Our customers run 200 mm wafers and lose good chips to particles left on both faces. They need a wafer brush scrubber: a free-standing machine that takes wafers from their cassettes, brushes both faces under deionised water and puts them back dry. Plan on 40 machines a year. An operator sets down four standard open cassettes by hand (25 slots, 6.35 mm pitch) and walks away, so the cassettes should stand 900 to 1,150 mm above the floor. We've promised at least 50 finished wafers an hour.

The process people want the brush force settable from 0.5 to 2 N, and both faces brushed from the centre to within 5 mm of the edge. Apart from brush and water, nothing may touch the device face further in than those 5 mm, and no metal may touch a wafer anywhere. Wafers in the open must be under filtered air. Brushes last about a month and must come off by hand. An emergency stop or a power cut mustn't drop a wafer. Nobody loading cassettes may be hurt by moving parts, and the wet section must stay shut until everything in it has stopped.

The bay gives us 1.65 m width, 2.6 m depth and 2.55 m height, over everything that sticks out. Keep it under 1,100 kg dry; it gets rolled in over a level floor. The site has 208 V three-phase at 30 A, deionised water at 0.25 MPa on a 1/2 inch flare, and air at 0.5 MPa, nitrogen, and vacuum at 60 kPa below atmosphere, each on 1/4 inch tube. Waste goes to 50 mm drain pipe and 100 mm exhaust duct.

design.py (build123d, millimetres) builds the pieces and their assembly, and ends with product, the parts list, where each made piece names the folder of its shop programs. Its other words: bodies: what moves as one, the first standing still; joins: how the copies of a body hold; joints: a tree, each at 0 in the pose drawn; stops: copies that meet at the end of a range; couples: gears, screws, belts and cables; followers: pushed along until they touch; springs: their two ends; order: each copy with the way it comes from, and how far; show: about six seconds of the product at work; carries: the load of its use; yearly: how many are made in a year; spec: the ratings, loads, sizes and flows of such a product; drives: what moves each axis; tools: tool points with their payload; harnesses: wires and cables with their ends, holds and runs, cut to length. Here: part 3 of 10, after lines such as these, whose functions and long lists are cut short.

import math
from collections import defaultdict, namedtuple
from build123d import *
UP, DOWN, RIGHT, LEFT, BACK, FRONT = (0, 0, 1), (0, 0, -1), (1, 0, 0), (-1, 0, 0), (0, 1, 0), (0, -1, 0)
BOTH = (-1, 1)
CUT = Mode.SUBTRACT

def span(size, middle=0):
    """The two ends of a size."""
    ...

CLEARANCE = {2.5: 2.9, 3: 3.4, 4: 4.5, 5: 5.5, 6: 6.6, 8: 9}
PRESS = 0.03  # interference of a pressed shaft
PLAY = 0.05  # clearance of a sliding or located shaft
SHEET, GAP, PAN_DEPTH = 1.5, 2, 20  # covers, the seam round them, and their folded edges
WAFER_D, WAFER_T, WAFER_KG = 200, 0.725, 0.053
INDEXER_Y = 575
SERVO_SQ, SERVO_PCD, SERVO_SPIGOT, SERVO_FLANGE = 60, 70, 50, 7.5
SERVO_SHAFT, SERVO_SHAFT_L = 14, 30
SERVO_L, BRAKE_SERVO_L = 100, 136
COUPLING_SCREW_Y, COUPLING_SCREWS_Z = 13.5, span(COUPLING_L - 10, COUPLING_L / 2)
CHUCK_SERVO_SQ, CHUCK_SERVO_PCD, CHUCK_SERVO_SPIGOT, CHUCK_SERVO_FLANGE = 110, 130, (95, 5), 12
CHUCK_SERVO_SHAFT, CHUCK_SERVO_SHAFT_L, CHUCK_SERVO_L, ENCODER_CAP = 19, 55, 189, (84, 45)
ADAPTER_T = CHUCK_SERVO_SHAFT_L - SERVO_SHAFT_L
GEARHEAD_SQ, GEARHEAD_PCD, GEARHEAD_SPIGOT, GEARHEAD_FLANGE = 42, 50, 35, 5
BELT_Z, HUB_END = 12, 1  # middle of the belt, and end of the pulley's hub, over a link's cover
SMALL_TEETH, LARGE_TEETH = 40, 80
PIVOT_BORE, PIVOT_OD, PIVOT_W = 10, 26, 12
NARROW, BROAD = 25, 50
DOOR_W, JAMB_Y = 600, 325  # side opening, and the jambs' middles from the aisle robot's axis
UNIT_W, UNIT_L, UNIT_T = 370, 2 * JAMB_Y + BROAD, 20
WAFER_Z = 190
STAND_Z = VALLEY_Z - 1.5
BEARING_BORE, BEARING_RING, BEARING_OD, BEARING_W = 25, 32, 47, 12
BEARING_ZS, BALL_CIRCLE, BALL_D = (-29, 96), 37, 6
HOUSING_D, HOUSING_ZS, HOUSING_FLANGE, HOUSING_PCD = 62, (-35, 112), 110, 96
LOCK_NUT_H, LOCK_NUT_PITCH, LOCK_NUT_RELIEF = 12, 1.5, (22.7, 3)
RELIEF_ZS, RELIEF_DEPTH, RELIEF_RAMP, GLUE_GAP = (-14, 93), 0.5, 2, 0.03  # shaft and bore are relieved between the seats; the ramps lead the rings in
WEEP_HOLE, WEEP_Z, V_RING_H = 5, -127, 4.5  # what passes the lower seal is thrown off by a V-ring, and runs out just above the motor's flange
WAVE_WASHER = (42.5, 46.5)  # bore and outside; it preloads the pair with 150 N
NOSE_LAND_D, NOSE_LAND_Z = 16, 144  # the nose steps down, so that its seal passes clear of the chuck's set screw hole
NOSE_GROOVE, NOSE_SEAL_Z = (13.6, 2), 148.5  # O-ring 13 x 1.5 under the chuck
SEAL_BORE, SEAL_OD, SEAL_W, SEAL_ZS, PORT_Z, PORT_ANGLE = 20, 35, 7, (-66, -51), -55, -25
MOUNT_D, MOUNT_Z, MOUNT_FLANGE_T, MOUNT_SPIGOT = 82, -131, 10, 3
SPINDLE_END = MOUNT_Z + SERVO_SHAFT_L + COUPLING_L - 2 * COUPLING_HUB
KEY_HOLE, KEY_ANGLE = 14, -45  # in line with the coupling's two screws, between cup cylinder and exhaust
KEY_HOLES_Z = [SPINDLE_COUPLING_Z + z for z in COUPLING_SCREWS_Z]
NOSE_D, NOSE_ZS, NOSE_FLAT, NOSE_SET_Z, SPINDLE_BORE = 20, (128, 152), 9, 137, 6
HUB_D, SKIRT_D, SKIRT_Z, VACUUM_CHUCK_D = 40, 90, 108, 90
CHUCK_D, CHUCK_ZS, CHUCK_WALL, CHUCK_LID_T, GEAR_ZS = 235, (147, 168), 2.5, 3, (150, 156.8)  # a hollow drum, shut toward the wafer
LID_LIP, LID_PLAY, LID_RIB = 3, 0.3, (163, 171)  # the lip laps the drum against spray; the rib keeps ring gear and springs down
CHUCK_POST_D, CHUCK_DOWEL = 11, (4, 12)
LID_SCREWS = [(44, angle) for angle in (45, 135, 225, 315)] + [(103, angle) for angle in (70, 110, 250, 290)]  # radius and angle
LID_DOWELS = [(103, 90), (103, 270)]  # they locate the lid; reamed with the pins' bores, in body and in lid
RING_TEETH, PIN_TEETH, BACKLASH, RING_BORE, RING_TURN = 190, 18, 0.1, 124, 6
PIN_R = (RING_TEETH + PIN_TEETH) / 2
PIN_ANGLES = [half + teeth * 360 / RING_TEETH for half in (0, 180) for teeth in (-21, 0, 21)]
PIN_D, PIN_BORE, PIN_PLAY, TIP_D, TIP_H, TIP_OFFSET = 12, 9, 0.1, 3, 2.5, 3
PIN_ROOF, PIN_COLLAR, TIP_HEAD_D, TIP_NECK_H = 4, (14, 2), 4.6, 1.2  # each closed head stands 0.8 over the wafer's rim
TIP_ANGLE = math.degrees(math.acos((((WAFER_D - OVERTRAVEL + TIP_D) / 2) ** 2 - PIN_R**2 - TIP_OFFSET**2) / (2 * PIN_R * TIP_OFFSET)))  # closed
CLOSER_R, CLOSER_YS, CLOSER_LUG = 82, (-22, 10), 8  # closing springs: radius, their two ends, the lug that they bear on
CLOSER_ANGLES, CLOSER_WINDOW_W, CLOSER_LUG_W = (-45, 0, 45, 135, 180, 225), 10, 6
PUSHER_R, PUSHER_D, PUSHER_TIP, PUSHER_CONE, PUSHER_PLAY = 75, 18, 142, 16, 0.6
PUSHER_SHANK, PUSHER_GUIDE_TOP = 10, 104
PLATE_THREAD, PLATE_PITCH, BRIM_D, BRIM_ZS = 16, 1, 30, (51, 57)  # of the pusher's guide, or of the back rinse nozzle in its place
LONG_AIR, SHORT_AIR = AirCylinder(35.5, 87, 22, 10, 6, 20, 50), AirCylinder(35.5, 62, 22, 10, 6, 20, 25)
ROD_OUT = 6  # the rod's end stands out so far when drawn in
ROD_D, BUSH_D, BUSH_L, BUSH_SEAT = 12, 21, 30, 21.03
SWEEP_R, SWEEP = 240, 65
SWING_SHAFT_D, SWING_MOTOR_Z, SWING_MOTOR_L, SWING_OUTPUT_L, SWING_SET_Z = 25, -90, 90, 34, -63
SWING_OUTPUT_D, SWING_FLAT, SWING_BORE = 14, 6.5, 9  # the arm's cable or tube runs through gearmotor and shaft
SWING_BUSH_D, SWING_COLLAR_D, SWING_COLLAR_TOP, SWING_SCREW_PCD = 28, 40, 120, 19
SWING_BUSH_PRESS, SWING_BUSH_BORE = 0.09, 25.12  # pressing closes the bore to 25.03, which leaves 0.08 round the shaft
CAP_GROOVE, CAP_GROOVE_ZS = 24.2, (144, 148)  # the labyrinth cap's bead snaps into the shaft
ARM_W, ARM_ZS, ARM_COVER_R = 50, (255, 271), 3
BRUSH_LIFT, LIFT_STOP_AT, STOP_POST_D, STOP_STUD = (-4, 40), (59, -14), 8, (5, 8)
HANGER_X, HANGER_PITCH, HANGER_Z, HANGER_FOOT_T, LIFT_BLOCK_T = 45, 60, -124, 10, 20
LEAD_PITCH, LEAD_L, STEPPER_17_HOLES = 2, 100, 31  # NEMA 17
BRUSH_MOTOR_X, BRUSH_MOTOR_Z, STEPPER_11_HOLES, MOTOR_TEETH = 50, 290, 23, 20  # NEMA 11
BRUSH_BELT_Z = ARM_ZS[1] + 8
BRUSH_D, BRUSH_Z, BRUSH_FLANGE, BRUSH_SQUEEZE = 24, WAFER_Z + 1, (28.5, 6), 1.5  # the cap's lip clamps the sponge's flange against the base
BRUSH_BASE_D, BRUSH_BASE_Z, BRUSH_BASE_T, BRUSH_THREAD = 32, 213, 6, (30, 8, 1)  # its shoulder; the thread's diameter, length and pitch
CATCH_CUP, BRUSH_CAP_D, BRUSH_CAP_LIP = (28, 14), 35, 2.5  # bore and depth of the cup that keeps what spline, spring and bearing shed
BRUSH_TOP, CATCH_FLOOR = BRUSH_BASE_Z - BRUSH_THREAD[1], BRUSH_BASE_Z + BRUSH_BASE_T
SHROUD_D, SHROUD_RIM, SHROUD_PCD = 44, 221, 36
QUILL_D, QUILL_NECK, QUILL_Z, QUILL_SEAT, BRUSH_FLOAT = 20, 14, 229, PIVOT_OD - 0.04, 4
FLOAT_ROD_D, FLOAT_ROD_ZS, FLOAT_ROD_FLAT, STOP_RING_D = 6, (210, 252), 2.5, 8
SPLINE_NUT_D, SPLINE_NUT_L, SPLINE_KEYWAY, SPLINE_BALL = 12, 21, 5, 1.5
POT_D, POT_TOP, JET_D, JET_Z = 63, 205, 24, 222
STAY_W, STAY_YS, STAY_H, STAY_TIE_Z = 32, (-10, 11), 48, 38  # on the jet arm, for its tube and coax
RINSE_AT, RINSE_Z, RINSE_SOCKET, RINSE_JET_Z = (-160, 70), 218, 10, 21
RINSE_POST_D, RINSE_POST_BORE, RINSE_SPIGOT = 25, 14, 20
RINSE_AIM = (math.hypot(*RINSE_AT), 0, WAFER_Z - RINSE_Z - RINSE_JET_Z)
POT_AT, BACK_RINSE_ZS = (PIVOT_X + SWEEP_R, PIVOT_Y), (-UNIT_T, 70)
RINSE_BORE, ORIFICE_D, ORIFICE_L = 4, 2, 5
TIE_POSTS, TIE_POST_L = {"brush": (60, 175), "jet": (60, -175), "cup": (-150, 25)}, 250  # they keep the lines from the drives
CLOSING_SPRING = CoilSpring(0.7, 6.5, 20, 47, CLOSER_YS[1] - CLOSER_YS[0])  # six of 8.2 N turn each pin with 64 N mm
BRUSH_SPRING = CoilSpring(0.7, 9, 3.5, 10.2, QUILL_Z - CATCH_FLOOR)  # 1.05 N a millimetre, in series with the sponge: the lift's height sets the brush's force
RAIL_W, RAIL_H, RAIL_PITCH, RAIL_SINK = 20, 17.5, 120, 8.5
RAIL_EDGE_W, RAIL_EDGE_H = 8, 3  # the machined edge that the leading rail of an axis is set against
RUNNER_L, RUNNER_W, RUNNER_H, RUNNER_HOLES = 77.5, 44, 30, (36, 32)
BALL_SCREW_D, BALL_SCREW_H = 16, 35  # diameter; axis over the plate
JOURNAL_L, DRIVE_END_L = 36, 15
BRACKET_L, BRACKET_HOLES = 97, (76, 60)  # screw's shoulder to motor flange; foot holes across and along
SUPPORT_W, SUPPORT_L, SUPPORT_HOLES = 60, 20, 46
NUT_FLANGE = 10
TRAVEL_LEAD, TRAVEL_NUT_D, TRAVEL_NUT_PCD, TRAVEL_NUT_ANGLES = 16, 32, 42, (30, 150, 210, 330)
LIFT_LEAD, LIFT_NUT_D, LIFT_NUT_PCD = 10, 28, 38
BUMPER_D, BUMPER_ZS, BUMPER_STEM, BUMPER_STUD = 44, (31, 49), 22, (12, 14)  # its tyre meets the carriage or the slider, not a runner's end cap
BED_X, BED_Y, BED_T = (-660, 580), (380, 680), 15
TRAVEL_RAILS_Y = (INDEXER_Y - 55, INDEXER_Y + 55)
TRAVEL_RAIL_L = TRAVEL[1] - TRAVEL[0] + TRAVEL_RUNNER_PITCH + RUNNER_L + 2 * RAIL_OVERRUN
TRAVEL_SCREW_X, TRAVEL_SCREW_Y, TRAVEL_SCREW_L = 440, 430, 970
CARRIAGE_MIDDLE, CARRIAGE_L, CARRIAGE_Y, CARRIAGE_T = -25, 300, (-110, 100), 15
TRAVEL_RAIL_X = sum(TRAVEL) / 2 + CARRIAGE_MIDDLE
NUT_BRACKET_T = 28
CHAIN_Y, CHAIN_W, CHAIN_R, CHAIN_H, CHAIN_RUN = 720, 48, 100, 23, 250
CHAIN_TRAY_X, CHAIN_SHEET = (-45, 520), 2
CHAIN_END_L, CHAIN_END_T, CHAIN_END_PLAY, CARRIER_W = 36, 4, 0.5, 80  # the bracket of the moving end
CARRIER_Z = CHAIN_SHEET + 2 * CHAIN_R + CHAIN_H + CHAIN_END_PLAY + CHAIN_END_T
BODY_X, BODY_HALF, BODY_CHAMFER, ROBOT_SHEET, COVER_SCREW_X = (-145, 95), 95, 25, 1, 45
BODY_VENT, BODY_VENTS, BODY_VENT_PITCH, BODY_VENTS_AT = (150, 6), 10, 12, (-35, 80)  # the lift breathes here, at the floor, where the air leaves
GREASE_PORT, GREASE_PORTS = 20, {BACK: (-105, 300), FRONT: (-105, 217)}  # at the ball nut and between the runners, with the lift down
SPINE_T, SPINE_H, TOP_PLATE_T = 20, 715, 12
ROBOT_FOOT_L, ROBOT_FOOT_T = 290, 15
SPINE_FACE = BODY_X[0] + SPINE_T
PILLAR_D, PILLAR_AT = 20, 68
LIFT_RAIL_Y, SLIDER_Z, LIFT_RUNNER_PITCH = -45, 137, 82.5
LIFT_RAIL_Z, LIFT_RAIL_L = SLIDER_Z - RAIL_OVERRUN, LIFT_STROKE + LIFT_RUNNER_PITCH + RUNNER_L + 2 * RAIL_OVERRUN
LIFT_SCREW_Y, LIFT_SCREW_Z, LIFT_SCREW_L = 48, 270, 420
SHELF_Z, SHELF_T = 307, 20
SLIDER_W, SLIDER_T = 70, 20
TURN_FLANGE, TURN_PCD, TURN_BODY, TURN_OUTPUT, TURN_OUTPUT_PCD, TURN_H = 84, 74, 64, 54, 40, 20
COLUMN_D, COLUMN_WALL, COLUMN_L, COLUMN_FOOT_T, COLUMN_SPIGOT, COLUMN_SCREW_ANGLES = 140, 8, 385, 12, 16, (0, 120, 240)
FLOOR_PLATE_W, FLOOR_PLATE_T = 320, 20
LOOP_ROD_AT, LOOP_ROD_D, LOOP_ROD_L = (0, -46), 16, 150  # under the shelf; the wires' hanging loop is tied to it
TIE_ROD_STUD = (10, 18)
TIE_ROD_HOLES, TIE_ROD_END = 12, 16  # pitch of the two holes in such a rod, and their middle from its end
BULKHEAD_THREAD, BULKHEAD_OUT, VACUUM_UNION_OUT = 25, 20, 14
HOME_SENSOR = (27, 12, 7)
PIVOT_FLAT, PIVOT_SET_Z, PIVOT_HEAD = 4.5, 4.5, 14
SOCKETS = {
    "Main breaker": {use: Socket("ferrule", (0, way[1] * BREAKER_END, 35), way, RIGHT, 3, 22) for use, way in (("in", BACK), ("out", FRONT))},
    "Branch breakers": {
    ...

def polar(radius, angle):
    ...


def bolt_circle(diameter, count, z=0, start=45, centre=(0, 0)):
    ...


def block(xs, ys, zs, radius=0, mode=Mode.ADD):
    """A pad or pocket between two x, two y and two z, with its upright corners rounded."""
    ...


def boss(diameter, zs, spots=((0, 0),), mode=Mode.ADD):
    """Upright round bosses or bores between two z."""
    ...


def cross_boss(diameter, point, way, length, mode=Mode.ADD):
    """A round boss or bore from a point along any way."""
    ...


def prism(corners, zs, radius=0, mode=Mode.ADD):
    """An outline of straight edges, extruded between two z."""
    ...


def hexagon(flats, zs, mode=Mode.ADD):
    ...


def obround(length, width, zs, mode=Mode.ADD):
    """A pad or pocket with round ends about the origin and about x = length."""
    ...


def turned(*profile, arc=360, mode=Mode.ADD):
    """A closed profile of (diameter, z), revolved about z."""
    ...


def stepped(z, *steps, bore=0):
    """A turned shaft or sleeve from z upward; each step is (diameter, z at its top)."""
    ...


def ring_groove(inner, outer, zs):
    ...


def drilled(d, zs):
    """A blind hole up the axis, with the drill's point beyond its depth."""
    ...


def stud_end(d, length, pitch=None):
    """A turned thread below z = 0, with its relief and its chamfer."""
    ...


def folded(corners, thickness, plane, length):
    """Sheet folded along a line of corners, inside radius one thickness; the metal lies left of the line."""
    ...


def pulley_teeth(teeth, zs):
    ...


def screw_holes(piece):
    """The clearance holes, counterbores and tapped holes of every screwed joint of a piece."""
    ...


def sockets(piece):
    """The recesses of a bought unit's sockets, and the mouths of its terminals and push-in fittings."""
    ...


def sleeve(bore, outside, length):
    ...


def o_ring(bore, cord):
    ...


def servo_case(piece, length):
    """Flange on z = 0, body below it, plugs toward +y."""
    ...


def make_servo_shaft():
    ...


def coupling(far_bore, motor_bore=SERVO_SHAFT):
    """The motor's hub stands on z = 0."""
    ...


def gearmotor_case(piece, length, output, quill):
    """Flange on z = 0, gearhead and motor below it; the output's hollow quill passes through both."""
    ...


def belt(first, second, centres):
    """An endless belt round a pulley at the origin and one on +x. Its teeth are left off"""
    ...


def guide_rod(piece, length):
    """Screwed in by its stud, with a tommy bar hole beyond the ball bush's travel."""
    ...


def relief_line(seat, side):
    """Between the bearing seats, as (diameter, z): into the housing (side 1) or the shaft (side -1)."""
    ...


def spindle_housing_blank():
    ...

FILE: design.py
def make_spindle_housing():
    """The upper bearing passes the lower seat dry and bears on the lip; its seat is wetted with glue from above."""
    with BuildPart() as housing:
        add(spindle_housing_blank())
        turned(*relief_line(BEARING_OD, 1), mode=CUT)
        boss(BEARING_OD + GLUE_GAP, (RELIEF_ZS[1] - RELIEF_RAMP, BEARING_ZS[1] + BEARING_W), mode=CUT)
    return housing.part


def spindle(stock):
    """stock: what is ground off the journals of the seals and bearings, a side."""
    (nose, top), (low, high), (relief, width) = NOSE_ZS, BEARING_ZS, LOCK_NUT_RELIEF
    with BuildPart() as shaft:
        journals = (SEAL_BORE + 2 * stock, low - LOCK_NUT_H), (BEARING_BORE, low), (BEARING_BORE + 0.01 + 2 * stock, high + BEARING_W)
        stepped(SPINDLE_END, (SERVO_SHAFT, SEAL_ZS[0] - 3), *journals, (BEARING_RING - 1, nose), (NOSE_D - PLAY, NOSE_LAND_Z), (NOSE_LAND_D - PLAY, top))
        for z in (SEAL_ZS[0] - 3, low - LOCK_NUT_H, NOSE_LAND_Z, top):
            chamfer(shaft.edges().filter_by(GeomType.CIRCLE).filter_by_position(Axis.Z, *span(1, z)).sort_by(SortBy.RADIUS)[-1], 1 + stock * (z < SEAL_ZS[0]))
        ring_groove(relief, BEARING_OD, (low - width, low))
        ring_groove(NOSE_GROOVE[0], BEARING_OD, span(NOSE_GROOVE[1], NOSE_SEAL_Z))
        block((NOSE_FLAT, NOSE_D), span(NOSE_D), span(10, NOSE_SET_Z), mode=CUT)
        boss(SPINDLE_BORE, (PORT_Z - 3, top), mode=CUT)
        cross_boss(4, (-SEAL_BORE, 0, PORT_Z), RIGHT, 2 * SEAL_BORE, CUT)
    return shaft.part


def make_spindle():
    """It goes in chilled, through warmed inner rings."""
    with BuildPart() as shaft:
        add(spindle(0))
        turned(*relief_line(BEARING_BORE, -1), mode=CUT)
    return shaft.part


def make_bearing_spacer():
    return sleeve(BEARING_BORE + 1, BEARING_RING - 2, BEARING_ZS[1] - BEARING_ZS[0] - BEARING_W)


def make_wave_washer():
    """As fitted, 5 free."""
    return sleeve(*WAVE_WASHER, BEARING_ZS[0] - HOUSING_ZS[0] - MOUNT_SPIGOT)


def bearing_ring(bore, outside, ball, mode):
    with BuildPart() as ring:
        stepped(0, (outside, BEARING_W), bore=bore)
        with Locations((0, 0, BEARING_W / 2)):
            Torus(BALL_CIRCLE / 2, ball / 2, mode=mode)
    return ring.part


def make_spindle_bearing_outer():
    return bearing_ring(BEARING_RING + 0.1, BEARING_OD, BALL_D - 0.1, Mode.ADD)


def make_spindle_bearing_inner():
    return bearing_ring(BEARING_BORE, BEARING_RING, BALL_D, CUT)


def make_lock_nut():
    with BuildPart() as ring:
        stepped(0, (38, LOCK_NUT_H - 1), (BEARING_RING - 1, LOCK_NUT_H), bore=BEARING_BORE)
        with PolarLocations(19, 4):
            Box(4, 5, 2 * LOCK_NUT_H, mode=CUT)
    return ring.part


def make_lip_seal():
    with BuildPart() as seal:
        turned((SEAL_BORE, 5), (SEAL_BORE + 2, 0), (SEAL_OD + 0.2, 0), (SEAL_OD + 0.2, SEAL_W), (SEAL_OD - 4, SEAL_W), (SEAL_OD - 4, 2), (SEAL_BORE + 4, 2), (SEAL_BORE + 3, 6), (SEAL_BORE, 6))
    return seal.part


def make_chuck_seal():
    return o_ring((NOSE_GROOVE[0] + NOSE_LAND_D) / 2 - 1.5, 1.5)


def make_motor_mount():
    """Its spigot centres seals and servo in the bearings' bore, and carries the wave washer."""
    top = HOUSING_ZS[0]
    with BuildPart() as mount:
        stepped(MOUNT_Z, (MOUNT_D, top - MOUNT_FLANGE_T), (HOUSING_FLANGE, top), (BEARING_OD - 0.03, top + MOUNT_SPIGOT), bore=SEAL_OD - 7)
        boss(SERVO_SPIGOT, (MOUNT_Z, SEAL_ZS[0]), mode=CUT)
        boss(BEARING_OD - 5, (SEAL_ZS[1] + SEAL_W, top + MOUNT_SPIGOT), mode=CUT)
        for z in SEAL_ZS:
            boss(SEAL_OD, (z, z + SEAL_W), mode=CUT)
        for z in KEY_HOLES_Z:
            cross_boss(KEY_HOLE, (0, -COUPLING_SCREW_Y, z), LEFT, MOUNT_D, CUT)
        cross_boss(WEEP_HOLE, (*polar(-MOUNT_D, -KEY_ANGLE), WEEP_Z), (*polar(1, -KEY_ANGLE), 0), 2 * MOUNT_D, CUT)
        screw_holes("Motor mount")
    return mount.part


def make_spindle_coupling():
    return coupling(SERVO_SHAFT)


def make_chuck_coupling():
    return coupling(SERVO_SHAFT, CHUCK_SERVO_SHAFT)


def make_chuck_servo_motor():
    """Flange on z = 0, body below it, plugs toward +y."""
    (spigot, height), (cap, cap_l) = CHUCK_SERVO_SPIGOT, ENCODER_CAP
    with BuildPart() as case:
        block(span(CHUCK_SERVO_SQ), span(CHUCK_SERVO_SQ), (cap_l - CHUCK_SERVO_L, -CHUCK_SERVO_FLANGE))
        chamfer(case.edges().filter_by(Axis.Z), 30)
        block(span(CHUCK_SERVO_SQ), span(CHUCK_SERVO_SQ), (-CHUCK_SERVO_FLANGE, 0), 6)
        boss(cap, (-CHUCK_SERVO_L, 0))
        boss(spigot, (0, height))
        for socket in SOCKETS["Chuck servo motor"].values():
            block(span(20), (0, socket.at[1]), span(16, socket.at[2]))
        boss(CLEARANCE[8], (-CHUCK_SERVO_FLANGE, 0), bolt_circle(CHUCK_SERVO_PCD, 4), CUT)
        boss(CHUCK_SERVO_SHAFT + 0.1, (-130, height), mode=CUT)
        sockets("Chuck servo motor")
    return case.part


def make_chuck_servo_shaft():
    with BuildPart() as shaft:
        boss(CHUCK_SERVO_SHAFT, (-129.9, CHUCK_SERVO_SHAFT_L))
    return shaft.part


def make_motor_adapter():
    """Its top has the spigot of a 60 flange; the 110 flange is centred in its underside."""
    spigot, height = CHUCK_SERVO_SPIGOT
    with BuildPart() as adapter:
        block(span(CHUCK_SERVO_SQ), span(CHUCK_SERVO_SQ), (-ADAPTER_T, 0), 6)
        boss(SERVO_SPIGOT - 0.03, (0, MOUNT_SPIGOT))
        boss(spigot, (-ADAPTER_T, height + 0.5 - ADAPTER_T), mode=CUT)
        boss(CHUCK_SERVO_SHAFT + 3, (-ADAPTER_T, MOUNT_SPIGOT), mode=CUT)
        screw_holes("Motor adapter")
    return adapter.part


def make_water_fitting():
    with BuildPart() as fitting:
        stepped(-4, (5, 0), (11, 18), bore=2.5)
        boss(6, (4, 18), mode=CUT)
    return fitting.part


def chuck_hub(top):
    """Hub on the spindle's nose, with the skirt that overlaps the collar."""
    nose, end = NOSE_ZS
    inside = [(SKIRT_D - 9, SKIRT_Z), (SKIRT_D - 9, nose - 6), (BEARING_RING + 2, nose - 6), (BEARING_RING + 2, nose + 0.2), (NOSE_D, nose + 0.2)]
    step = NOSE_LAND_Z + 0.2
    seal_seat = [(NOSE_D, step), (NOSE_LAND_D + 1.2, step), (NOSE_LAND_D, step + 1.8), (NOSE_LAND_D, end), (0, end)]
    turned(*inside, *seal_seat, (0, top), (HUB_D, top), (HUB_D, nose + 4), (SKIRT_D, nose), (SKIRT_D, SKIRT_Z))


def make_vacuum_chuck():
    with BuildPart() as chuck:
        chuck_hub(WAFER_Z)
        turned((0, WAFER_Z - 16), (HUB_D, WAFER_Z - 16), (VACUUM_CHUCK_D, WAFER_Z - 6), (VACUUM_CHUCK_D, WAFER_Z), (0, WAFER_Z))
        for groove in (30, 55, 80):
            turned((groove - 2, WAFER_Z), (groove + 2, WAFER_Z), (groove + 2, WAFER_Z - 1), (groove - 2, WAFER_Z - 1), mode=CUT)
        block(span(80), span(2), (WAFER_Z - 1, WAFER_Z), mode=CUT)
        boss(SPINDLE_BORE, (NOSE_ZS[1], WAFER_Z), mode=CUT)
        screw_holes("Vacuum chuck")
    return chuck.part


def make_wafer():
    with BuildPart() as wafer:
        boss(WAFER_D, (0, WAFER_T))
        prism([(0, WAFER_D / 2 - 1), (2, WAFER_D / 2 + 1), (-2, WAFER_D / 2 + 1)], (0, WAFER_T), mode=CUT)
    return wafer.part


def cut_teeth(teeth, first):
    """Involute teeth of module 1 and 20 degrees; the first stands at an angle."""
    pitch, pressure = teeth / 2, math.radians(20)
    base, root, tip = pitch * math.cos(pressure), pitch - 1.25, pitch + 1

    def flank(radius, middle, side):
        roll = math.acos(min(1, base / radius))
        half = (math.pi / 2 - BACKLASH) / teeth + math.tan(pressure) - pressure - math.tan(roll) + roll
        return polar(radius, middle + side * math.degrees(half))

    edges = []
    for k in range(teeth):
        middle = first + k * 360 / teeth
        edges += [Edge.make_three_point_arc(*[flank(radius, middle, side) for radius in (root, pitch, tip)]) for side in BOTH]
        edges.append(Edge.make_line(flank(tip, middle, -1), flank(tip, middle, 1)))
        edges.append(Edge.make_line(flank(root, middle, 1), flank(root, middle + 360 / teeth, -1)))
    gaps = Face(Wire.make_circle(tip + 1)) - Face(Wire(edges))
    extrude(Pos(Z=GEAR_ZS[0]) * gaps, GEAR_ZS[1] - GEAR_ZS[0], dir=UP, mode=CUT)


def pusher_holes(zs, turn=0):
    """One for the pusher, and one opposite for balance."""
    boss(PUSHER_D + PUSHER_PLAY, zs, bolt_circle(2 * PUSHER_R, 2, start=90 + turn), CUT)


def closer_places(y, z=0):
    """So far along the axis of each closing spring."""
    return Locations(*[Rot(Z=angle) * Pos(CLOSER_R, y, z) for angle in CLOSER_ANGLES])


def pin_chuck_blank():
    with BuildPart() as blank:
        stepped(CHUCK_ZS[0], (CHUCK_D, CHUCK_ZS[1]), bore=HUB_D - 2)
        chuck_hub(CHUCK_ZS[1])
        stepped(NOSE_ZS[0], (SKIRT_D, CHUCK_ZS[0]), bore=HUB_D - 2)
    return blank.part


def make_pin_chuck_body():
    (floor, gear_top), top, inner, guide = GEAR_ZS, CHUCK_ZS[1], CHUCK_D - 2 * CHUCK_WALL, RING_BORE - 0.2
    with BuildPart() as body:
        add(pin_chuck_blank())
        cross_boss(6, (HUB_D / 2, 0, NOSE_SET_Z), RIGHT, SKIRT_D, CUT)  # for the set screw
        ring_groove(HUB_D, inner, (floor, top))
        stepped(floor, (guide, gear_top), bore=guide - 2 * CHUCK_WALL)
        boss(CHUCK_POST_D, (floor, top), [polar(*spot) for spot in LID_SCREWS + LID_DOWELS])
        boss(CHUCK_DOWEL[0] - PRESS, (top + CHUCK_LID_T - CHUCK_DOWEL[1], top), [polar(*spot) for spot in LID_DOWELS], CUT)
        with closer_places(CLOSER_YS[1] + CLOSER_LUG / 2, sum(GEAR_ZS) / 2):
            Box(CLOSER_LUG_W, CLOSER_LUG, gear_top - floor)
        boss(PIN_D, CHUCK_ZS, [polar(PIN_R, angle) for angle in PIN_ANGLES], CUT)
        pusher_holes(CHUCK_ZS)
        boss(SPINDLE_BORE, CHUCK_ZS, mode=CUT)
        screw_holes("Pin chuck body")
    return body.part


def make_pin_chuck_lid():
    """No seal rubs on the pins: the spinning drum draws air in along them, and throws it out of its weep holes."""
    with BuildPart() as lid:
        stepped(-LID_LIP, (CHUCK_D + 2 * CHUCK_WALL, CHUCK_LID_T), bore=SPINDLE_BORE)
        boss(CHUCK_D + LID_PLAY, (-LID_LIP, 0), mode=CUT)
        stepped(GEAR_ZS[1] + 0.2 - CHUCK_ZS[1], (LID_RIB[1], 0), bore=LID_RIB[0])
        boss(PIN_D, (0, CHUCK_LID_T), [polar(PIN_R, angle) for angle in PIN_ANGLES], CUT)
        boss(CHUCK_DOWEL[0], (0, CHUCK_LID_T), [polar(*spot) for spot in LID_DOWELS], CUT)
        screw_holes("Pin chuck lid")
    return lid.part


def make_chuck_dowel():
    with BuildPart() as dowel:
        boss(CHUCK_DOWEL[0], (0, CHUCK_DOWEL[1]))
    return dowel.part


def ring_gear_blank():
    with BuildPart() as ring:
        stepped(GEAR_ZS[0], (RING_TEETH + 2, GEAR_ZS[1]), bore=RING_BORE)
        with BuildSketch(Plane.XY.offset(GEAR_ZS[0])) as windows, closer_places((sum(CLOSER_YS) + CLOSER_LUG) / 2):
            RectangleRounded(CLOSER_WINDOW_W, CLOSING_SPRING.fitted_length + CLOSER_LUG, 1.6)
        extrude(windows.sketch, GEAR_ZS[1] - GEAR_ZS[0], mode=CUT)
        pusher_holes(GEAR_ZS, -RING_TURN)
    return ring.part


def make_ring_gear():
    with BuildPart() as ring:
        add(ring_gear_blank())
        cut_teeth(RING_TEETH, 0)
    return ring.part


def chuck_pin_blank():
    """The chuck's axis lies toward -x. The wafer rests on the pin's top, and the off-centre tip bears on its rim.

    Hollow, and borne at both ends of the drum, it turns at full speed with two thirds of the springs' torque.
    """
    journal, under_lid, tip = PIN_D - PIN_PLAY, CHUCK_ZS[1] - 0.2, [polar(TIP_OFFSET, TIP_ANGLE)]
    with BuildPart() as pin:
        stepped(CHUCK_ZS[0], (journal, GEAR_ZS[0]), (PIN_TEETH + 2, GEAR_ZS[1]), (journal, under_lid - PIN_COLLAR[1]), (PIN_COLLAR[0], under_lid), (journal, WAFER_Z))
        boss(PIN_BORE, (CHUCK_ZS[0], WAFER_Z - PIN_ROOF), mode=CUT)
        boss(TIP_D, (WAFER_Z, WAFER_Z + TIP_NECK_H), tip)
        boss(TIP_HEAD_D, (WAFER_Z + TIP_NECK_H, WAFER_Z + TIP_H), tip)
    return pin.part


def make_chuck_pin():
    with BuildPart() as pin:
        add(chuck_pin_blank())
        cut_teeth(PIN_TEETH, 180 / PIN_TEETH)
    return pin.part


def coil_spring(size):
    return sleeve(size.outer - 2 * size.wire, size.outer, size.fitted_length)


def make_closing_spring():
    return coil_spring(CLOSING_SPRING)


def make_pusher():
    head, tip = (z + UNIT_T - ROD_OUT for z in (PUSHER_GUIDE_TOP + 1, PUSHER_TIP))
    with BuildPart() as pusher:
        stud_end(SHORT_AIR.thread, 8)
        boss(PUSHER_SHANK - 2 * PLAY, (0, head))
        turned((0, head), (PUSHER_D, head), (PUSHER_D, tip - PUSHER_CONE), (1, tip), (0, tip))
    return pusher.part


def brimmed_post(*top):
    """Screwed into the plate by its knurled brim, which covers a collar of the tub."""
    low, high = BRIM_ZS
    stud_end(PLATE_THREAD, UNIT_T, PLATE_PITCH)
    turned((0, 0), (PUSHER_D, 0), (PUSHER_D, low), (BRIM_D, low), (BRIM_D, high), (PUSHER_D, high + 2), *top)


def make_pusher_guide():
    """It keeps the cone's side force from the cylinder's rod."""
    with BuildPart() as guide:
        brimmed_post((PUSHER_D, PUSHER_GUIDE_TOP), (0, PUSHER_GUIDE_TOP))
        drilled(PUSHER_SHANK + 0.5, (-UNIT_T, BRIM_ZS[0]))
        boss(PUSHER_SHANK, (0, PUSHER_GUIDE_TOP), mode=CUT)
    return guide.part


def make_back_rinse_nozzle():
    """Its jet rises to the wafer's back."""
    low, top = BACK_RINSE_ZS
    with BuildPart() as nozzle:
        brimmed_post((PUSHER_D, top - 6), (6, top), (0, top))
        drilled(RINSE_BORE, (low, top - ORIFICE_L))
        boss(ORIFICE_D, BACK_RINSE_ZS, mode=CUT)
        screw_holes("Back rinse nozzle")
    return nozzle.part


# ---------------------------------------------------------------- Brush arm, jet arm and rinse nozzle


def make_swing_gearmotor():
    return gearmotor_case("Swing gearmotor", SWING_MOTOR_L, SWING_OUTPUT_D, SWING_OUTPUT_D)


def make_swing_output():
    with BuildPart() as output:
        stepped(-SWING_MOTOR_L, (SWING_OUTPUT_D, SWING_OUTPUT_L), bore=SWING_BORE)
        block((-SWING_OUTPUT_D, -SWING_FLAT), span(SWING_OUTPUT_D), (12, SWING_OUTPUT_L), mode=CUT)
    return output.part


def make_swing_shaft():
    foot, socket = SWING_MOTOR_Z + 8, SWING_MOTOR_Z + SWING_OUTPUT_L
    with BuildPart() as shaft:
        stepped(foot, (SWING_SHAFT_D - PLAY, ARM_ZS[0]), bore=SWING_BORE)
        drilled(SWING_OUTPUT_D + 0.03, (foot, socket))
        ring_groove(CAP_GROOVE, SWING_BUSH_D, CAP_GROOVE_ZS)
        screw_holes("Swing shaft")
    return shaft.part


def make_swing_bush():
    return sleeve(SWING_BUSH_BORE, SWING_BUSH_D + SWING_BUSH_PRESS, UNIT_T)


def make_labyrinth_cap():
    roof, skirt, bore = SWING_COLLAR_TOP + 8, SWING_COLLAR_TOP - 50, SWING_SHAFT_D - PLAY - 0.08
    (low, top), lip = CAP_GROOVE_ZS, SWING_SHAFT_D + 2.5
    bead = (lip, top - 0.1), (CAP_GROOVE + PLAY, top - 0.1), (CAP_GROOVE + PLAY, low + 2), (bore, low + 0.2)
    with BuildPart() as cap:
        turned((bore, roof), (SWING_COLLAR_D + 4, roof), (SWING_COLLAR_D + 4, skirt), (SWING_COLLAR_D + 12, skirt), (SWING_COLLAR_D + 12, roof + 6), (lip, roof + 10), *bead)
    return cap.part


def gearmotor_seat(top):
    boss(GEARHEAD_SPIGOT, (0, 4.5), mode=CUT)
    boss(SWING_BUSH_D, (0, top), mode=CUT)


def make_brush_lift_block():
    with BuildPart() as lift:
        block((-24, HANGER_X + 25), span(HANGER_PITCH + 28), (0, LIFT_BLOCK_T), 6)
        boss(STOP_POST_D, (0, -UNIT_T - SWING_MOTOR_Z - BRUSH_LIFT[1]), [LIFT_STOP_AT])  # it meets the plate before the ball bushes do
        gearmotor_seat(LIFT_BLOCK_T)
        boss(BUSH_SEAT, (0, LIFT_BLOCK_T), [(HANGER_X, y) for y in span(HANGER_PITCH)], CUT)
        boss(10.5, (0, LIFT_BLOCK_T), [(HANGER_X, 0)], CUT)
        screw_holes("Brush lift block")
    return lift.part


def make_hanger_rod():
    return guide_rod("Hanger rod", -UNIT_T - HANGER_Z)


def make_hanger_foot():
    with BuildPart() as foot:
        block(span(43), span(HANGER_PITCH + 24), (-HANGER_FOOT_T, 0), 4)
        boss(22.1, (-HANGER_FOOT_T, 0), mode=CUT)
        screw_holes("Hanger foot")
    return foot.part


def make_hard_stop():
    """It stands on the foot; its length caps the brush's descent, and so its force."""
    length = SWING_MOTOR_Z + BRUSH_LIFT[0] - HANGER_Z
    with BuildPart() as post:
        stud_end(*STOP_STUD)
        boss(STOP_POST_D, (0, length))
        cross_boss(2.5, (-STOP_POST_D, 0, length - 5), RIGHT, 2 * STOP_POST_D, CUT)  # for a tommy bar
    return post.part


def stepper_case(piece, width, length, shaft):
    with BuildPart() as case:
        block(span(width), span(width), (-length, 0))
        chamfer(case.edges().filter_by(Axis.Z), width / 14)
        boss(22, (0, 2))
        boss(shaft + 0.1, (5 - length, 2), mode=CUT)
        sockets(piece)
        screw_holes(piece)
    return case.part


def make_lead_motor():
    return stepper_case("Lead motor", 42.3, 40, 8)


def make_lead_screw():
    with BuildPart() as screw:
        boss(8, (-34.9, LEAD_L))
    return screw.part


def make_lead_nut():
    with BuildPart() as part:
        stepped(-3.5, (22, 0), (10.2, 11.5), bore=8.2)
        screw_holes("Lead nut")
    return part.part

def make_jet_motor_stool():
    height = -UNIT_T - SWING_MOTOR_Z
    with BuildPart() as stool:
        block(span(50), span(50), (0, height), 4)
        gearmotor_seat(height)
        cross_boss(10, (0, 0, SWING_SET_Z - SWING_MOTOR_Z), LEFT, 50, CUT)  # for the shaft's set screw
        screw_holes("Jet motor stool")
    return stool.part


def make_brush_arm():
    low, top = ARM_ZS
    with BuildPart() as arm:
        obround(SWEEP_R, ARM_W, ARM_ZS)
        for side in BOTH:
            block(span(30, BRUSH_MOTOR_X), (side * 8.5, side * 17), (top, BRUSH_MOTOR_Z), 2)  # the motor stands astride its belt
        boss(23, (BRUSH_MOTOR_Z - 2.5, BRUSH_MOTOR_Z), [(BRUSH_MOTOR_X, 0)], CUT)  # the motor shifts on its screws to set the belt
        boss(QUILL_SEAT, (top - PIVOT_W, top), [(SWEEP_R, 0)], CUT)
        boss(PIVOT_OD - 6, (low, top), [(SWEEP_R, 0)], CUT)
        boss(SWING_BORE, ARM_ZS, mode=CUT)
        screw_holes("Brush arm")
    return arm.part


def make_brush_arm_cover():
    low, top = ARM_ZS[0] + 2, BRUSH_MOTOR_Z + 38
    with BuildPart() as cover:
        obround(SWEEP_R, ARM_W + 6, (low, top))
        fillet(cover.edges().group_by(Axis.Z)[-1], ARM_COVER_R)
        obround(SWEEP_R, ARM_W + 0.1, (low, top - 3), CUT)
        screw_holes("Brush arm cover")
    return cover.part


def make_brush_motor():
    return stepper_case("Brush motor", 28, 32, 5)


def make_brush_motor_shaft():
    with BuildPart() as shaft:
        boss(5, (-26.9, 16))
    return shaft.part


def make_motor_pulley():
    with BuildPart() as pulley:
        pulley_teeth(MOTOR_TEETH, span(8))
        boss(15, (4, 7))
        boss(5 - PRESS, (-4, 7), mode=CUT)
    return pulley.part


def make_brush_belt():
    return belt(MOTOR_TEETH, SMALL_TEETH, SWEEP_R - BRUSH_MOTOR_X)


def make_quill():
    """Shut above and all round; the ball spline's nut is set in its mouth."""
    top = BRUSH_BELT_Z + BELT_Z
    with BuildPart() as quill:
        stepped(QUILL_Z, (QUILL_D, ARM_ZS[0] - 1), (QUILL_NECK, ARM_ZS[1] - PIVOT_W), (PIVOT_BORE + 0.01, top))
        boss(SPLINE_NUT_D, (QUILL_Z, QUILL_Z + SPLINE_NUT_L), mode=CUT)
        boss(STOP_RING_D + 1, (QUILL_Z, FLOAT_ROD_ZS[1] + BRUSH_FLOAT), mode=CUT)
        block((PIVOT_FLAT, PIVOT_BORE), span(PIVOT_BORE), (top - 2 * PIVOT_SET_Z, top), mode=CUT)
        screw_holes("Quill")
    return quill.part


def make_float_rod():
    """The ball spline's shaft."""
    (low, top), ring = FLOAT_ROD_ZS, QUILL_Z + SPLINE_NUT_L
    with BuildPart() as rod:
        stepped(low, (FLOAT_ROD_D, ring), (STOP_RING_D, top))
        boss(SPLINE_BALL + PLAY, (CATCH_FLOOR, ring), [(0, y) for y in span(FLOAT_ROD_D)], CUT)
        block((FLOAT_ROD_FLAT, FLOAT_ROD_D), span(FLOAT_ROD_D), span(4, CATCH_FLOOR - BRUSH_BASE_T / 2), mode=CUT)
    return rod.part


def make_spline_nut():
    with BuildPart() as spline_nut:
        stepped(0, (SPLINE_NUT_D, SPLINE_NUT_L), bore=FLOAT_ROD_D + PLAY)
        boss(SPLINE_BALL, (0, SPLINE_NUT_L), [(0, y) for y in span(FLOAT_ROD_D)])
        block((SPLINE_KEYWAY, SPLINE_NUT_D), span(3.1), span(6, SPLINE_NUT_L / 2), mode=CUT)
    return spline_nut.part


def make_brush_spring():
    return coil_spring(BRUSH_SPRING)


def make_brush_base():
    """From its shoulder: the cap's thread below, the catch cup above."""
    bore, depth = CATCH_CUP
    with BuildPart() as base:
        stud_end(*BRUSH_THREAD)
        boss(BRUSH_BASE_D, (0, BRUSH_BASE_T + depth))
        boss(bore, (BRUSH_BASE_T, BRUSH_BASE_T + depth), mode=CUT)
        boss(FLOAT_ROD_D, (FLOAT_ROD_ZS[0] - BRUSH_BASE_Z, BRUSH_BASE_T), mode=CUT)
        screw_holes("Brush base")
    return base.part


def brush_cap(thread_bore):
    """Knurled, and screwed up to the base's shoulder by hand."""
    (d, _, pitch), ledge = BRUSH_THREAD, BRUSH_TOP - BRUSH_FLANGE[1] + BRUSH_SQUEEZE
    with BuildPart() as cap:
        stepped(ledge - BRUSH_CAP_LIP, (BRUSH_CAP_D, BRUSH_BASE_Z), bore=BRUSH_D)
        boss(d - pitch, (ledge, BRUSH_BASE_Z), mode=CUT)
        boss(thread_bore, (BRUSH_TOP - 1.5 * pitch, BRUSH_BASE_Z), mode=CUT)
    return cap.part


def make_brush_cap():
    return brush_cap(BRUSH_THREAD[0])


def make_brush():
    with BuildPart() as sponge:
        stepped(BRUSH_Z, (BRUSH_D, BRUSH_TOP - BRUSH_FLANGE[1]), (BRUSH_FLANGE[0], BRUSH_TOP))
        fillet(sponge.edges().filter_by(GeomType.CIRCLE).sort_by(Axis.Z)[0], 2)
    return sponge.part


def make_brush_shroud():
    """It stands still under the arm. Its neck ends over the catch cup, and its skirt laps that cup against spray."""
    ceiling = CATCH_FLOOR + CATCH_CUP[1] + BRUSH_FLOAT + 2
    with BuildPart() as shroud:
        stepped(SHROUD_RIM, (SHROUD_D, ARM_ZS[0]), bore=QUILL_D + 2)
        boss(BRUSH_BASE_D + 3, (SHROUD_RIM, ceiling), mode=CUT)
        screw_holes("Brush shroud")
    return shroud.part


def make_jet_arm():
    """Tube and coax come up through the pivot, whose bore is then shut with silicone."""
    with BuildPart() as arm:
        obround(SWEEP_R, JET_D + 16, ARM_ZS)
        boss(JET_D + PLAY, ARM_ZS, [(SWEEP_R, 0)], CUT)
        boss(SWING_BORE, ARM_ZS, mode=CUT)
        screw_holes("Jet arm")
    return arm.part


def make_tube_stay():
    """Under the jet arm's screws; tube and coax are tied to its upright and swing with it."""
    front, back = STAY_YS[0], STAY_YS[1] + SHEET
    with BuildPart() as stay:
        folded([(front, 0), (back, 0), (back, STAY_H)], SHEET, Plane.YZ.offset(-STAY_W / 2), STAY_W)
        boss(SWING_BORE + 1, (0, SHEET), mode=CUT)
        screw_holes("Tube stay")
    return stay.part


def make_jet_nozzle():
    with BuildPart() as nozzle:
        turned((4, JET_Z), (8, JET_Z), (JET_D, JET_Z + 22), (JET_D, ARM_ZS[1]), (JET_D + 10, ARM_ZS[1]), (JET_D + 10, ARM_ZS[1] + 24), (10, ARM_ZS[1] + 24), (10, ARM_ZS[1] + 38), (4, ARM_ZS[1] + 38))
        sockets("Jet nozzle")
    return nozzle.part


def make_rinse_post():
    """The nozzle is pressed over two barbs, down to the shoulder."""
    shoulder, root, step = RINSE_Z - STAND_Z, RINSE_SPIGOT - 1, RINSE_SOCKET / 2
    barbs = [(d, shoulder + k * step + z) for k in range(2) for d, z in ((root, 1.5), (RINSE_SPIGOT, 1.5), (RINSE_SPIGOT, 3), (root, step))]
    with BuildPart() as post:
        turned((RINSE_POST_BORE, 0), (RINSE_POST_D, 0), (RINSE_POST_D, shoulder), (root, shoulder), *barbs, (RINSE_POST_BORE, shoulder + RINSE_SOCKET))
    return post.part


def make_rinse_nozzle():
    """Its jet slopes down to the wafer's middle; the supply tube comes up the post. The cup lifts out past it."""
    with BuildPart() as nozzle:
        block(span(26), span(26), (0, RINSE_JET_Z + 7), 5)
        boss(RINSE_SPIGOT - 0.2, (0, RINSE_SOCKET), mode=CUT)
        boss(RINSE_BORE, (0, RINSE_JET_Z + 2), mode=CUT)
        cross_boss(ORIFICE_D, (0, 0, RINSE_JET_Z), RINSE_AIM, 30, CUT)
        screw_holes("Rinse nozzle")
    return nozzle.part


# ---------------------------------------------------------------- Guides and ball screws


def rail_edge(middle):
    """Both flanks of the edge beside a rail."""
    return middle + RAIL_W / 2, middle + RAIL_W / 2 + RAIL_EDGE_W


def rail_section(length, play, mode):
    half, waist = RAIL_W / 2 + play, 7.3 + play
    side = [(half, 0), (half, 8), (waist, 10), (waist, 12), (half, 14), (half, RAIL_H + play)]
    with BuildSketch(Plane.YZ) as section:
        Polygon(*side, *[(-y, z) for y, z in reversed(side)], align=None)
    extrude(section.sketch, length / 2, both=True, mode=mode)


def profile_rail(piece, length):
    with BuildPart() as rail:
        rail_section(length, 0, Mode.ADD)
        screw_holes(piece)
    return rail.part


def make_runner():
    with BuildPart() as carriage:
        block(span(50.5), span(RUNNER_W), (4.6, RUNNER_H))
        block(span(RUNNER_L), span(RUNNER_W - 1.5), (4.6, RUNNER_H - 1.5))  # end caps with wipers
        rail_section(RUNNER_L, 0.05, CUT)
        screw_holes("Runner")
    return carriage.part


def make_travel_rail():
    return profile_rail("Travel rail", TRAVEL_RAIL_L)


def make_lift_rail():
    return profile_rail("Lift rail", LIFT_RAIL_L)


def ball_screw(length):
    """The shoulder for the fixed bearing lies on z = 0."""
    with BuildPart() as screw:
        stepped(-JOURNAL_L - DRIVE_END_L, (10, -JOURNAL_L), (12, 0), (BALL_SCREW_D, length), (10, length + 11))
    return screw.part


def ball_nut(piece, body, length, flange, flats):
    """The flange's seat lies on z = 0, the body above it."""
    with BuildPart() as part:
        stepped(-NUT_FLANGE, (flange, 0), (body - PLAY, length - NUT_FLANGE), bore=BALL_SCREW_D + 0.4)
        block(span(flange), span(flats), (-NUT_FLANGE, length), mode=Mode.INTERSECT)
        screw_holes(piece)
    return part.part


def make_travel_screw():
    return ball_screw(TRAVEL_SCREW_L)


def make_travel_nut():
    return ball_nut("Travel nut", TRAVEL_NUT_D, 38, 53, 38)


def make_lift_screw():
    return ball_screw(LIFT_SCREW_L)


def make_lift_nut():
    return ball_nut("Lift nut", LIFT_NUT_D, 57, 48, 40)


def make_screw_coupling():
    return coupling(10)


def make_drive_bracket():
    """Fixed bearing and motor seat in one housing; its foot looks to -y."""
    with BuildPart() as bracket:
        block(span(62), (-BALL_SCREW_H, 31), (-BRACKET_L, -2))
        block(span(90), (-BALL_SCREW_H, 10 - BALL_SCREW_H), (-BRACKET_L, -2))
        boss(SERVO_SPIGOT, (-BRACKET_L, -30), mode=CUT)
        boss(20.1, (-30, 0), mode=CUT)
        block(span(30), (0, 31), (-82, -36), mode=CUT)  # window for the coupling's screws
        screw_holes("Drive bracket")
    return bracket.part


def make_drive_bracket_bearing():
    with BuildPart() as rings:
        stepped(-JOURNAL_L, (24, -30.05), (20, -1.95), (24, 0), bore=12)
    return rings.part


def make_end_support():
    with BuildPart() as support:
        block(span(SUPPORT_W), (-BALL_SCREW_H, 10), (0, SUPPORT_L))
        block(span(35), (10, 18), (0, SUPPORT_L))
        boss(26.1, (0, SUPPORT_L), mode=CUT)
        screw_holes("End support")
    return support.part


def make_end_support_bearing():
    return sleeve(10, 26, 8)


def make_bumper():
    with BuildPart() as bumper:
        stepped(-BUMPER_STUD[1], (BUMPER_STUD[0], 0), (BUMPER_STEM, BUMPER_ZS[0]), (BUMPER_D, BUMPER_ZS[1]))
        hexagon(8, (BUMPER_ZS[1] - 8, BUMPER_ZS[1]), CUT)
    return bumper.part


# ---------------------------------------------------------------- Indexer travel


def make_indexer_bed():
    with BuildPart() as bed:
        block(BED_X, [y - INDEXER_Y for y in BED_Y], (0, BED_T))
        block(span(TRAVEL_RAIL_L, TRAVEL_RAIL_X), rail_edge(TRAVEL_RAILS_Y[0] - INDEXER_Y), (BED_T, BED_T + RAIL_EDGE_H))
        screw_holes("Indexer bed")
    return bed.part


def make_carriage_plate():
    with BuildPart() as plate:
        block(span(CARRIAGE_L, CARRIAGE_MIDDLE), CARRIAGE_Y, (-CARRIAGE_T, 0), 5)
        screw_holes("Carriage plate")
    return plate.part


def make_nut_bracket():
    """About the ball screw's axis, z; its ear lies on the carriage plate toward -x."""
    edge, deck = TRAVEL_SCREW_Y - INDEXER_Y - CARRIAGE_Y[0] + 2, RUNNER_H + CARRIAGE_T - BALL_SCREW_H
    with BuildPart() as bracket:
        block((edge, 28), span(44), (0, NUT_BRACKET_T))
        block((edge - 15, edge), (deck, 22), (0, NUT_BRACKET_T))
        boss(TRAVEL_NUT_D, (0, NUT_BRACKET_T), mode=CUT)
        screw_holes("Nut bracket")
    return bracket.part


def make_chain_tray():
    """Lies on the bed's rear edge; the chain's middle is y = 0."""
    with BuildPart() as tray:
        corners = [(BED_Y[1] - 20 - CHAIN_Y, 0), (CHAIN_W / 2 + 8, 0), (CHAIN_W / 2 + 8, 30)]
        folded(corners, CHAIN_SHEET, Plane.YZ.offset(CHAIN_TRAY_X[0]), CHAIN_TRAY_X[1] - CHAIN_TRAY_X[0])
        screw_holes("Chain tray")
    return tray.part


def make_drag_chain():
    with BuildPart() as chain:
        for floor, width, mode in ((0, CHAIN_W, Mode.ADD), (2.5, 37, CUT)):
            with BuildSketch(Plane.XZ):
                with Locations((0, CHAIN_R + CHAIN_H / 2)):
                    SlotCenterToCenter(2 * CHAIN_RUN, 2 * CHAIN_R + CHAIN_H)
                    SlotCenterToCenter(2 * CHAIN_RUN, 2 * (CHAIN_R + floor) - CHAIN_H, mode=CUT)
                    Rectangle(2 * CHAIN_RUN, 4 * CHAIN_R, align=(Align.MAX, Align.CENTER), mode=CUT)
            extrude(amount=width / 2, both=True, mode=mode)
        block((0, 30), span(37), (0, CHAIN_H), mode=CUT)
        block((0, 30), span(37), (0, 2.5))  # end bracket
        screw_holes("Drag chain")
    return chain.part


def make_chain_end():
    """It hangs under the carrier, astride the last link."""
    inside = CHAIN_W + CHAIN_END_PLAY
    with BuildPart() as bracket:
        block((0, CHAIN_END_L), span(inside + 2 * CHAIN_END_T), (-CHAIN_END_T - CHAIN_H, 0))
        block((0, CHAIN_END_L), span(inside), (-CHAIN_END_T - CHAIN_H, -CHAIN_END_T), mode=CUT)
        block((-CHAIN_END_L * 2 / 3, 0), span(CHAIN_W), (-CHAIN_END_T, 0))  # tongue that the cables are tied to
        cross_boss(8, (CHAIN_H / 2, -CHAIN_W, -CHAIN_END_T - CHAIN_END_PLAY - CHAIN_H / 2), BACK, 2 * CHAIN_W, CUT)
        screw_holes("Chain end")
    return bracket.part


def make_chain_carrier():
    """From the carriage plate's rear edge up and over the chain's moving end."""
    top = CARRIER_Z - RUNNER_H
    with BuildPart() as carrier:
        folded([(CHAIN_SHEET, 0), (CHAIN_SHEET, top), (CHAIN_Y + CHAIN_W / 2 - INDEXER_Y - CARRIAGE_Y[1], top)], CHAIN_SHEET, Plane.YZ.offset(-CARRIER_W / 2), CARRIER_W)
        screw_holes("Chain carrier")
    return carrier.part


# ---------------------------------------------------------------- Robot bodies


def make_robot_floor_plate():
    with BuildPart() as plate:
        block(span(FLOOR_PLATE_W, CARRIAGE_MIDDLE), span(2 * JAMB_Y + BROAD), (-FLOOR_PLATE_T, 0), 5)
        for side in BOTH:
            block(span(200, CARRIAGE_MIDDLE), span(120, side * 210), (-FLOOR_PLATE_T, 0), 20, CUT)  # the aisle's air leaves here
        screw_holes("Robot floor plate")
    return plate.part


def make_robot_foot():
    with BuildPart() as foot:
        block(span(ROBOT_FOOT_L, CARRIAGE_MIDDLE), span(2 * BODY_HALF), (-ROBOT_FOOT_T, 0), 5)
        screw_holes("Robot foot")
    return foot.part


def make_spine():
    with BuildPart() as spine:
        block((-SPINE_T, 0), span(2 * BODY_HALF), (0, SPINE_H))
        block((0, RAIL_EDGE_H), rail_edge(LIFT_RAIL_Y), (LIFT_RAIL_Z, LIFT_RAIL_Z + LIFT_RAIL_L))
        screw_holes("Spine")
    return spine.part


def make_pillar():
    with BuildPart() as pillar:
        boss(PILLAR_D, (0, SPINE_H))
        screw_holes("Pillar")
    return pillar.part


def body_outline(grow=0):
    """The robot body's plan, clockwise from the spine's +y edge."""
    rear, front, half = BODY_X[0], BODY_X[1] + grow, BODY_HALF
    return [(rear, half), (front - BODY_CHAMFER, half), (front, half - BODY_CHAMFER), (front, BODY_CHAMFER - half), (front - BODY_CHAMFER, -half), (rear, -half)]


def make_robot_top_plate():
    with BuildPart() as plate:
        prism(body_outline(), (0, TOP_PLATE_T), 3)
        boss(COLUMN_D + 3, (0, TOP_PLATE_T), mode=CUT)  # gap seal round the column
        screw_holes("Robot top plate")
    return plate.part


def robot_cover(piece, way):
    """One side and half the front, with a tab over the foot's edge. It comes off sideways, along the aisle."""
    outline, side = body_outline(ROBOT_SHEET), way[1]
    seam = (outline[2][0], side * ROBOT_SHEET / 2)
    with BuildPart() as cover:
        folded([*outline[:3], seam] if side > 0 else [seam, *outline[3:]], ROBOT_SHEET, Plane.XY.offset(1), SPINE_H + TOP_PLATE_T - 1)
        block(span(30, COVER_SCREW_X), (side * BODY_HALF, side * (BODY_HALF + ROBOT_SHEET)), (1 - ROBOT_FOOT_T, 1))
        with BuildSketch(Plane.XZ), Locations(BODY_VENTS_AT), GridLocations(0, BODY_VENT_PITCH, 1, BODY_VENTS):
            SlotOverall(*BODY_VENT)
        extrude(amount=2 * BODY_HALF, both=True, mode=CUT)
        x, z = GREASE_PORTS[way]
        cross_boss(GREASE_PORT, (x, 0, z), way, 2 * BODY_HALF, CUT)
        screw_holes(piece)
    return cover.part


def make_rear_robot_cover():
    return robot_cover("Rear robot cover", BACK)


def make_front_robot_cover():
    return robot_cover("Front robot cover", FRONT)


def make_brake_servo_motor():
    return servo_case("Brake servo motor", BRAKE_SERVO_L)


def make_brake_servo_shaft():
    return make_servo_shaft()


def make_lift_slider():
    with BuildPart() as slider:
        block((0, SLIDER_T), span(SLIDER_W), (0, SHELF_Z - SLIDER_Z))
        screw_holes("Lift slider")
    return slider.part


def make_lift_shelf():
    rail_side, screw_side = SPINE_FACE + RUNNER_H, SPINE_FACE + 12
    low, high = LIFT_RAIL_Y - SLIDER_W / 2, LIFT_SCREW_Y + 26
    with BuildPart() as shelf:
        prism([(rail_side, low), (-50, low), (48, -36), (48, 36), (-50, high), (screw_side, high), (screw_side, 20), (rail_side, 0)], (0, SHELF_T), 8)
        boss(TURN_BODY, (0, SHELF_T), mode=CUT)
        boss(LIFT_NUT_D, (0, SHELF_T), [(SPINE_FACE + BALL_SCREW_H, LIFT_SCREW_Y)], CUT)
        screw_holes("Lift shelf")
    return shelf.part


def tie_rod(length):
    with BuildPart() as rod:
        stud_end(*TIE_ROD_STUD)
        turned((0, 0), (LOOP_ROD_D, 0), (LOOP_ROD_D, length - 1), (LOOP_ROD_D - 2, length), (0, length))
        for z in span(TIE_ROD_HOLES, length - TIE_ROD_END):
            cross_boss(4, (-LOOP_ROD_D, 0, z), RIGHT, 2 * LOOP_ROD_D, CUT)  # for a tommy bar, then for the tie
    return rod.part


def make_loop_rod():
    return tie_rod(LOOP_ROD_L)


def make_tie_post():
    return tie_rod(TIE_POST_L)


def make_robot_socket():
    """A circular socket whose thread points to -z."""
    with BuildPart() as socket:
        stepped(-SPINE_T, (BULKHEAD_THREAD, 0), (23, BULKHEAD_OUT))
        hexagon(30, (0, 5))
        sockets("Robot socket")
    return socket.part


def make_vacuum_union():
    with BuildPart() as union:
        stepped(-SPINE_T - 4, (10, VACUUM_UNION_OUT))
        hexagon(13, (0, 5))
        boss(2.5, (-SPINE_T - 4, VACUUM_UNION_OUT), mode=CUT)
        sockets("Vacuum union")
    return union.part


def make_home_sensor():
    """It senses a runner beside its -y face."""
    with BuildPart() as sensor:
        block(*map(span, HOME_SENSOR[:2]), (0, HOME_SENSOR[2]), 1)
        screw_holes("Home sensor")
    return sensor.part


def make_turn_actuator():
    with BuildPart() as case:
        stepped(-75, (TURN_BODY - PLAY, 0), (TURN_FLANGE, 7), (TURN_BODY, TURN_H - 2), bore=24.1)
        boss(TURN_OUTPUT + 0.1, (4, TURN_H), mode=CUT)
        screw_holes("Turn actuator")
        sockets("Turn actuator")
    return case.part


def make_turn_output():
    with BuildPart() as output:
        stepped(-75, (24, 4.05), (TURN_OUTPUT, TURN_H), bore=19)
        screw_holes("Turn output")
    return output.part
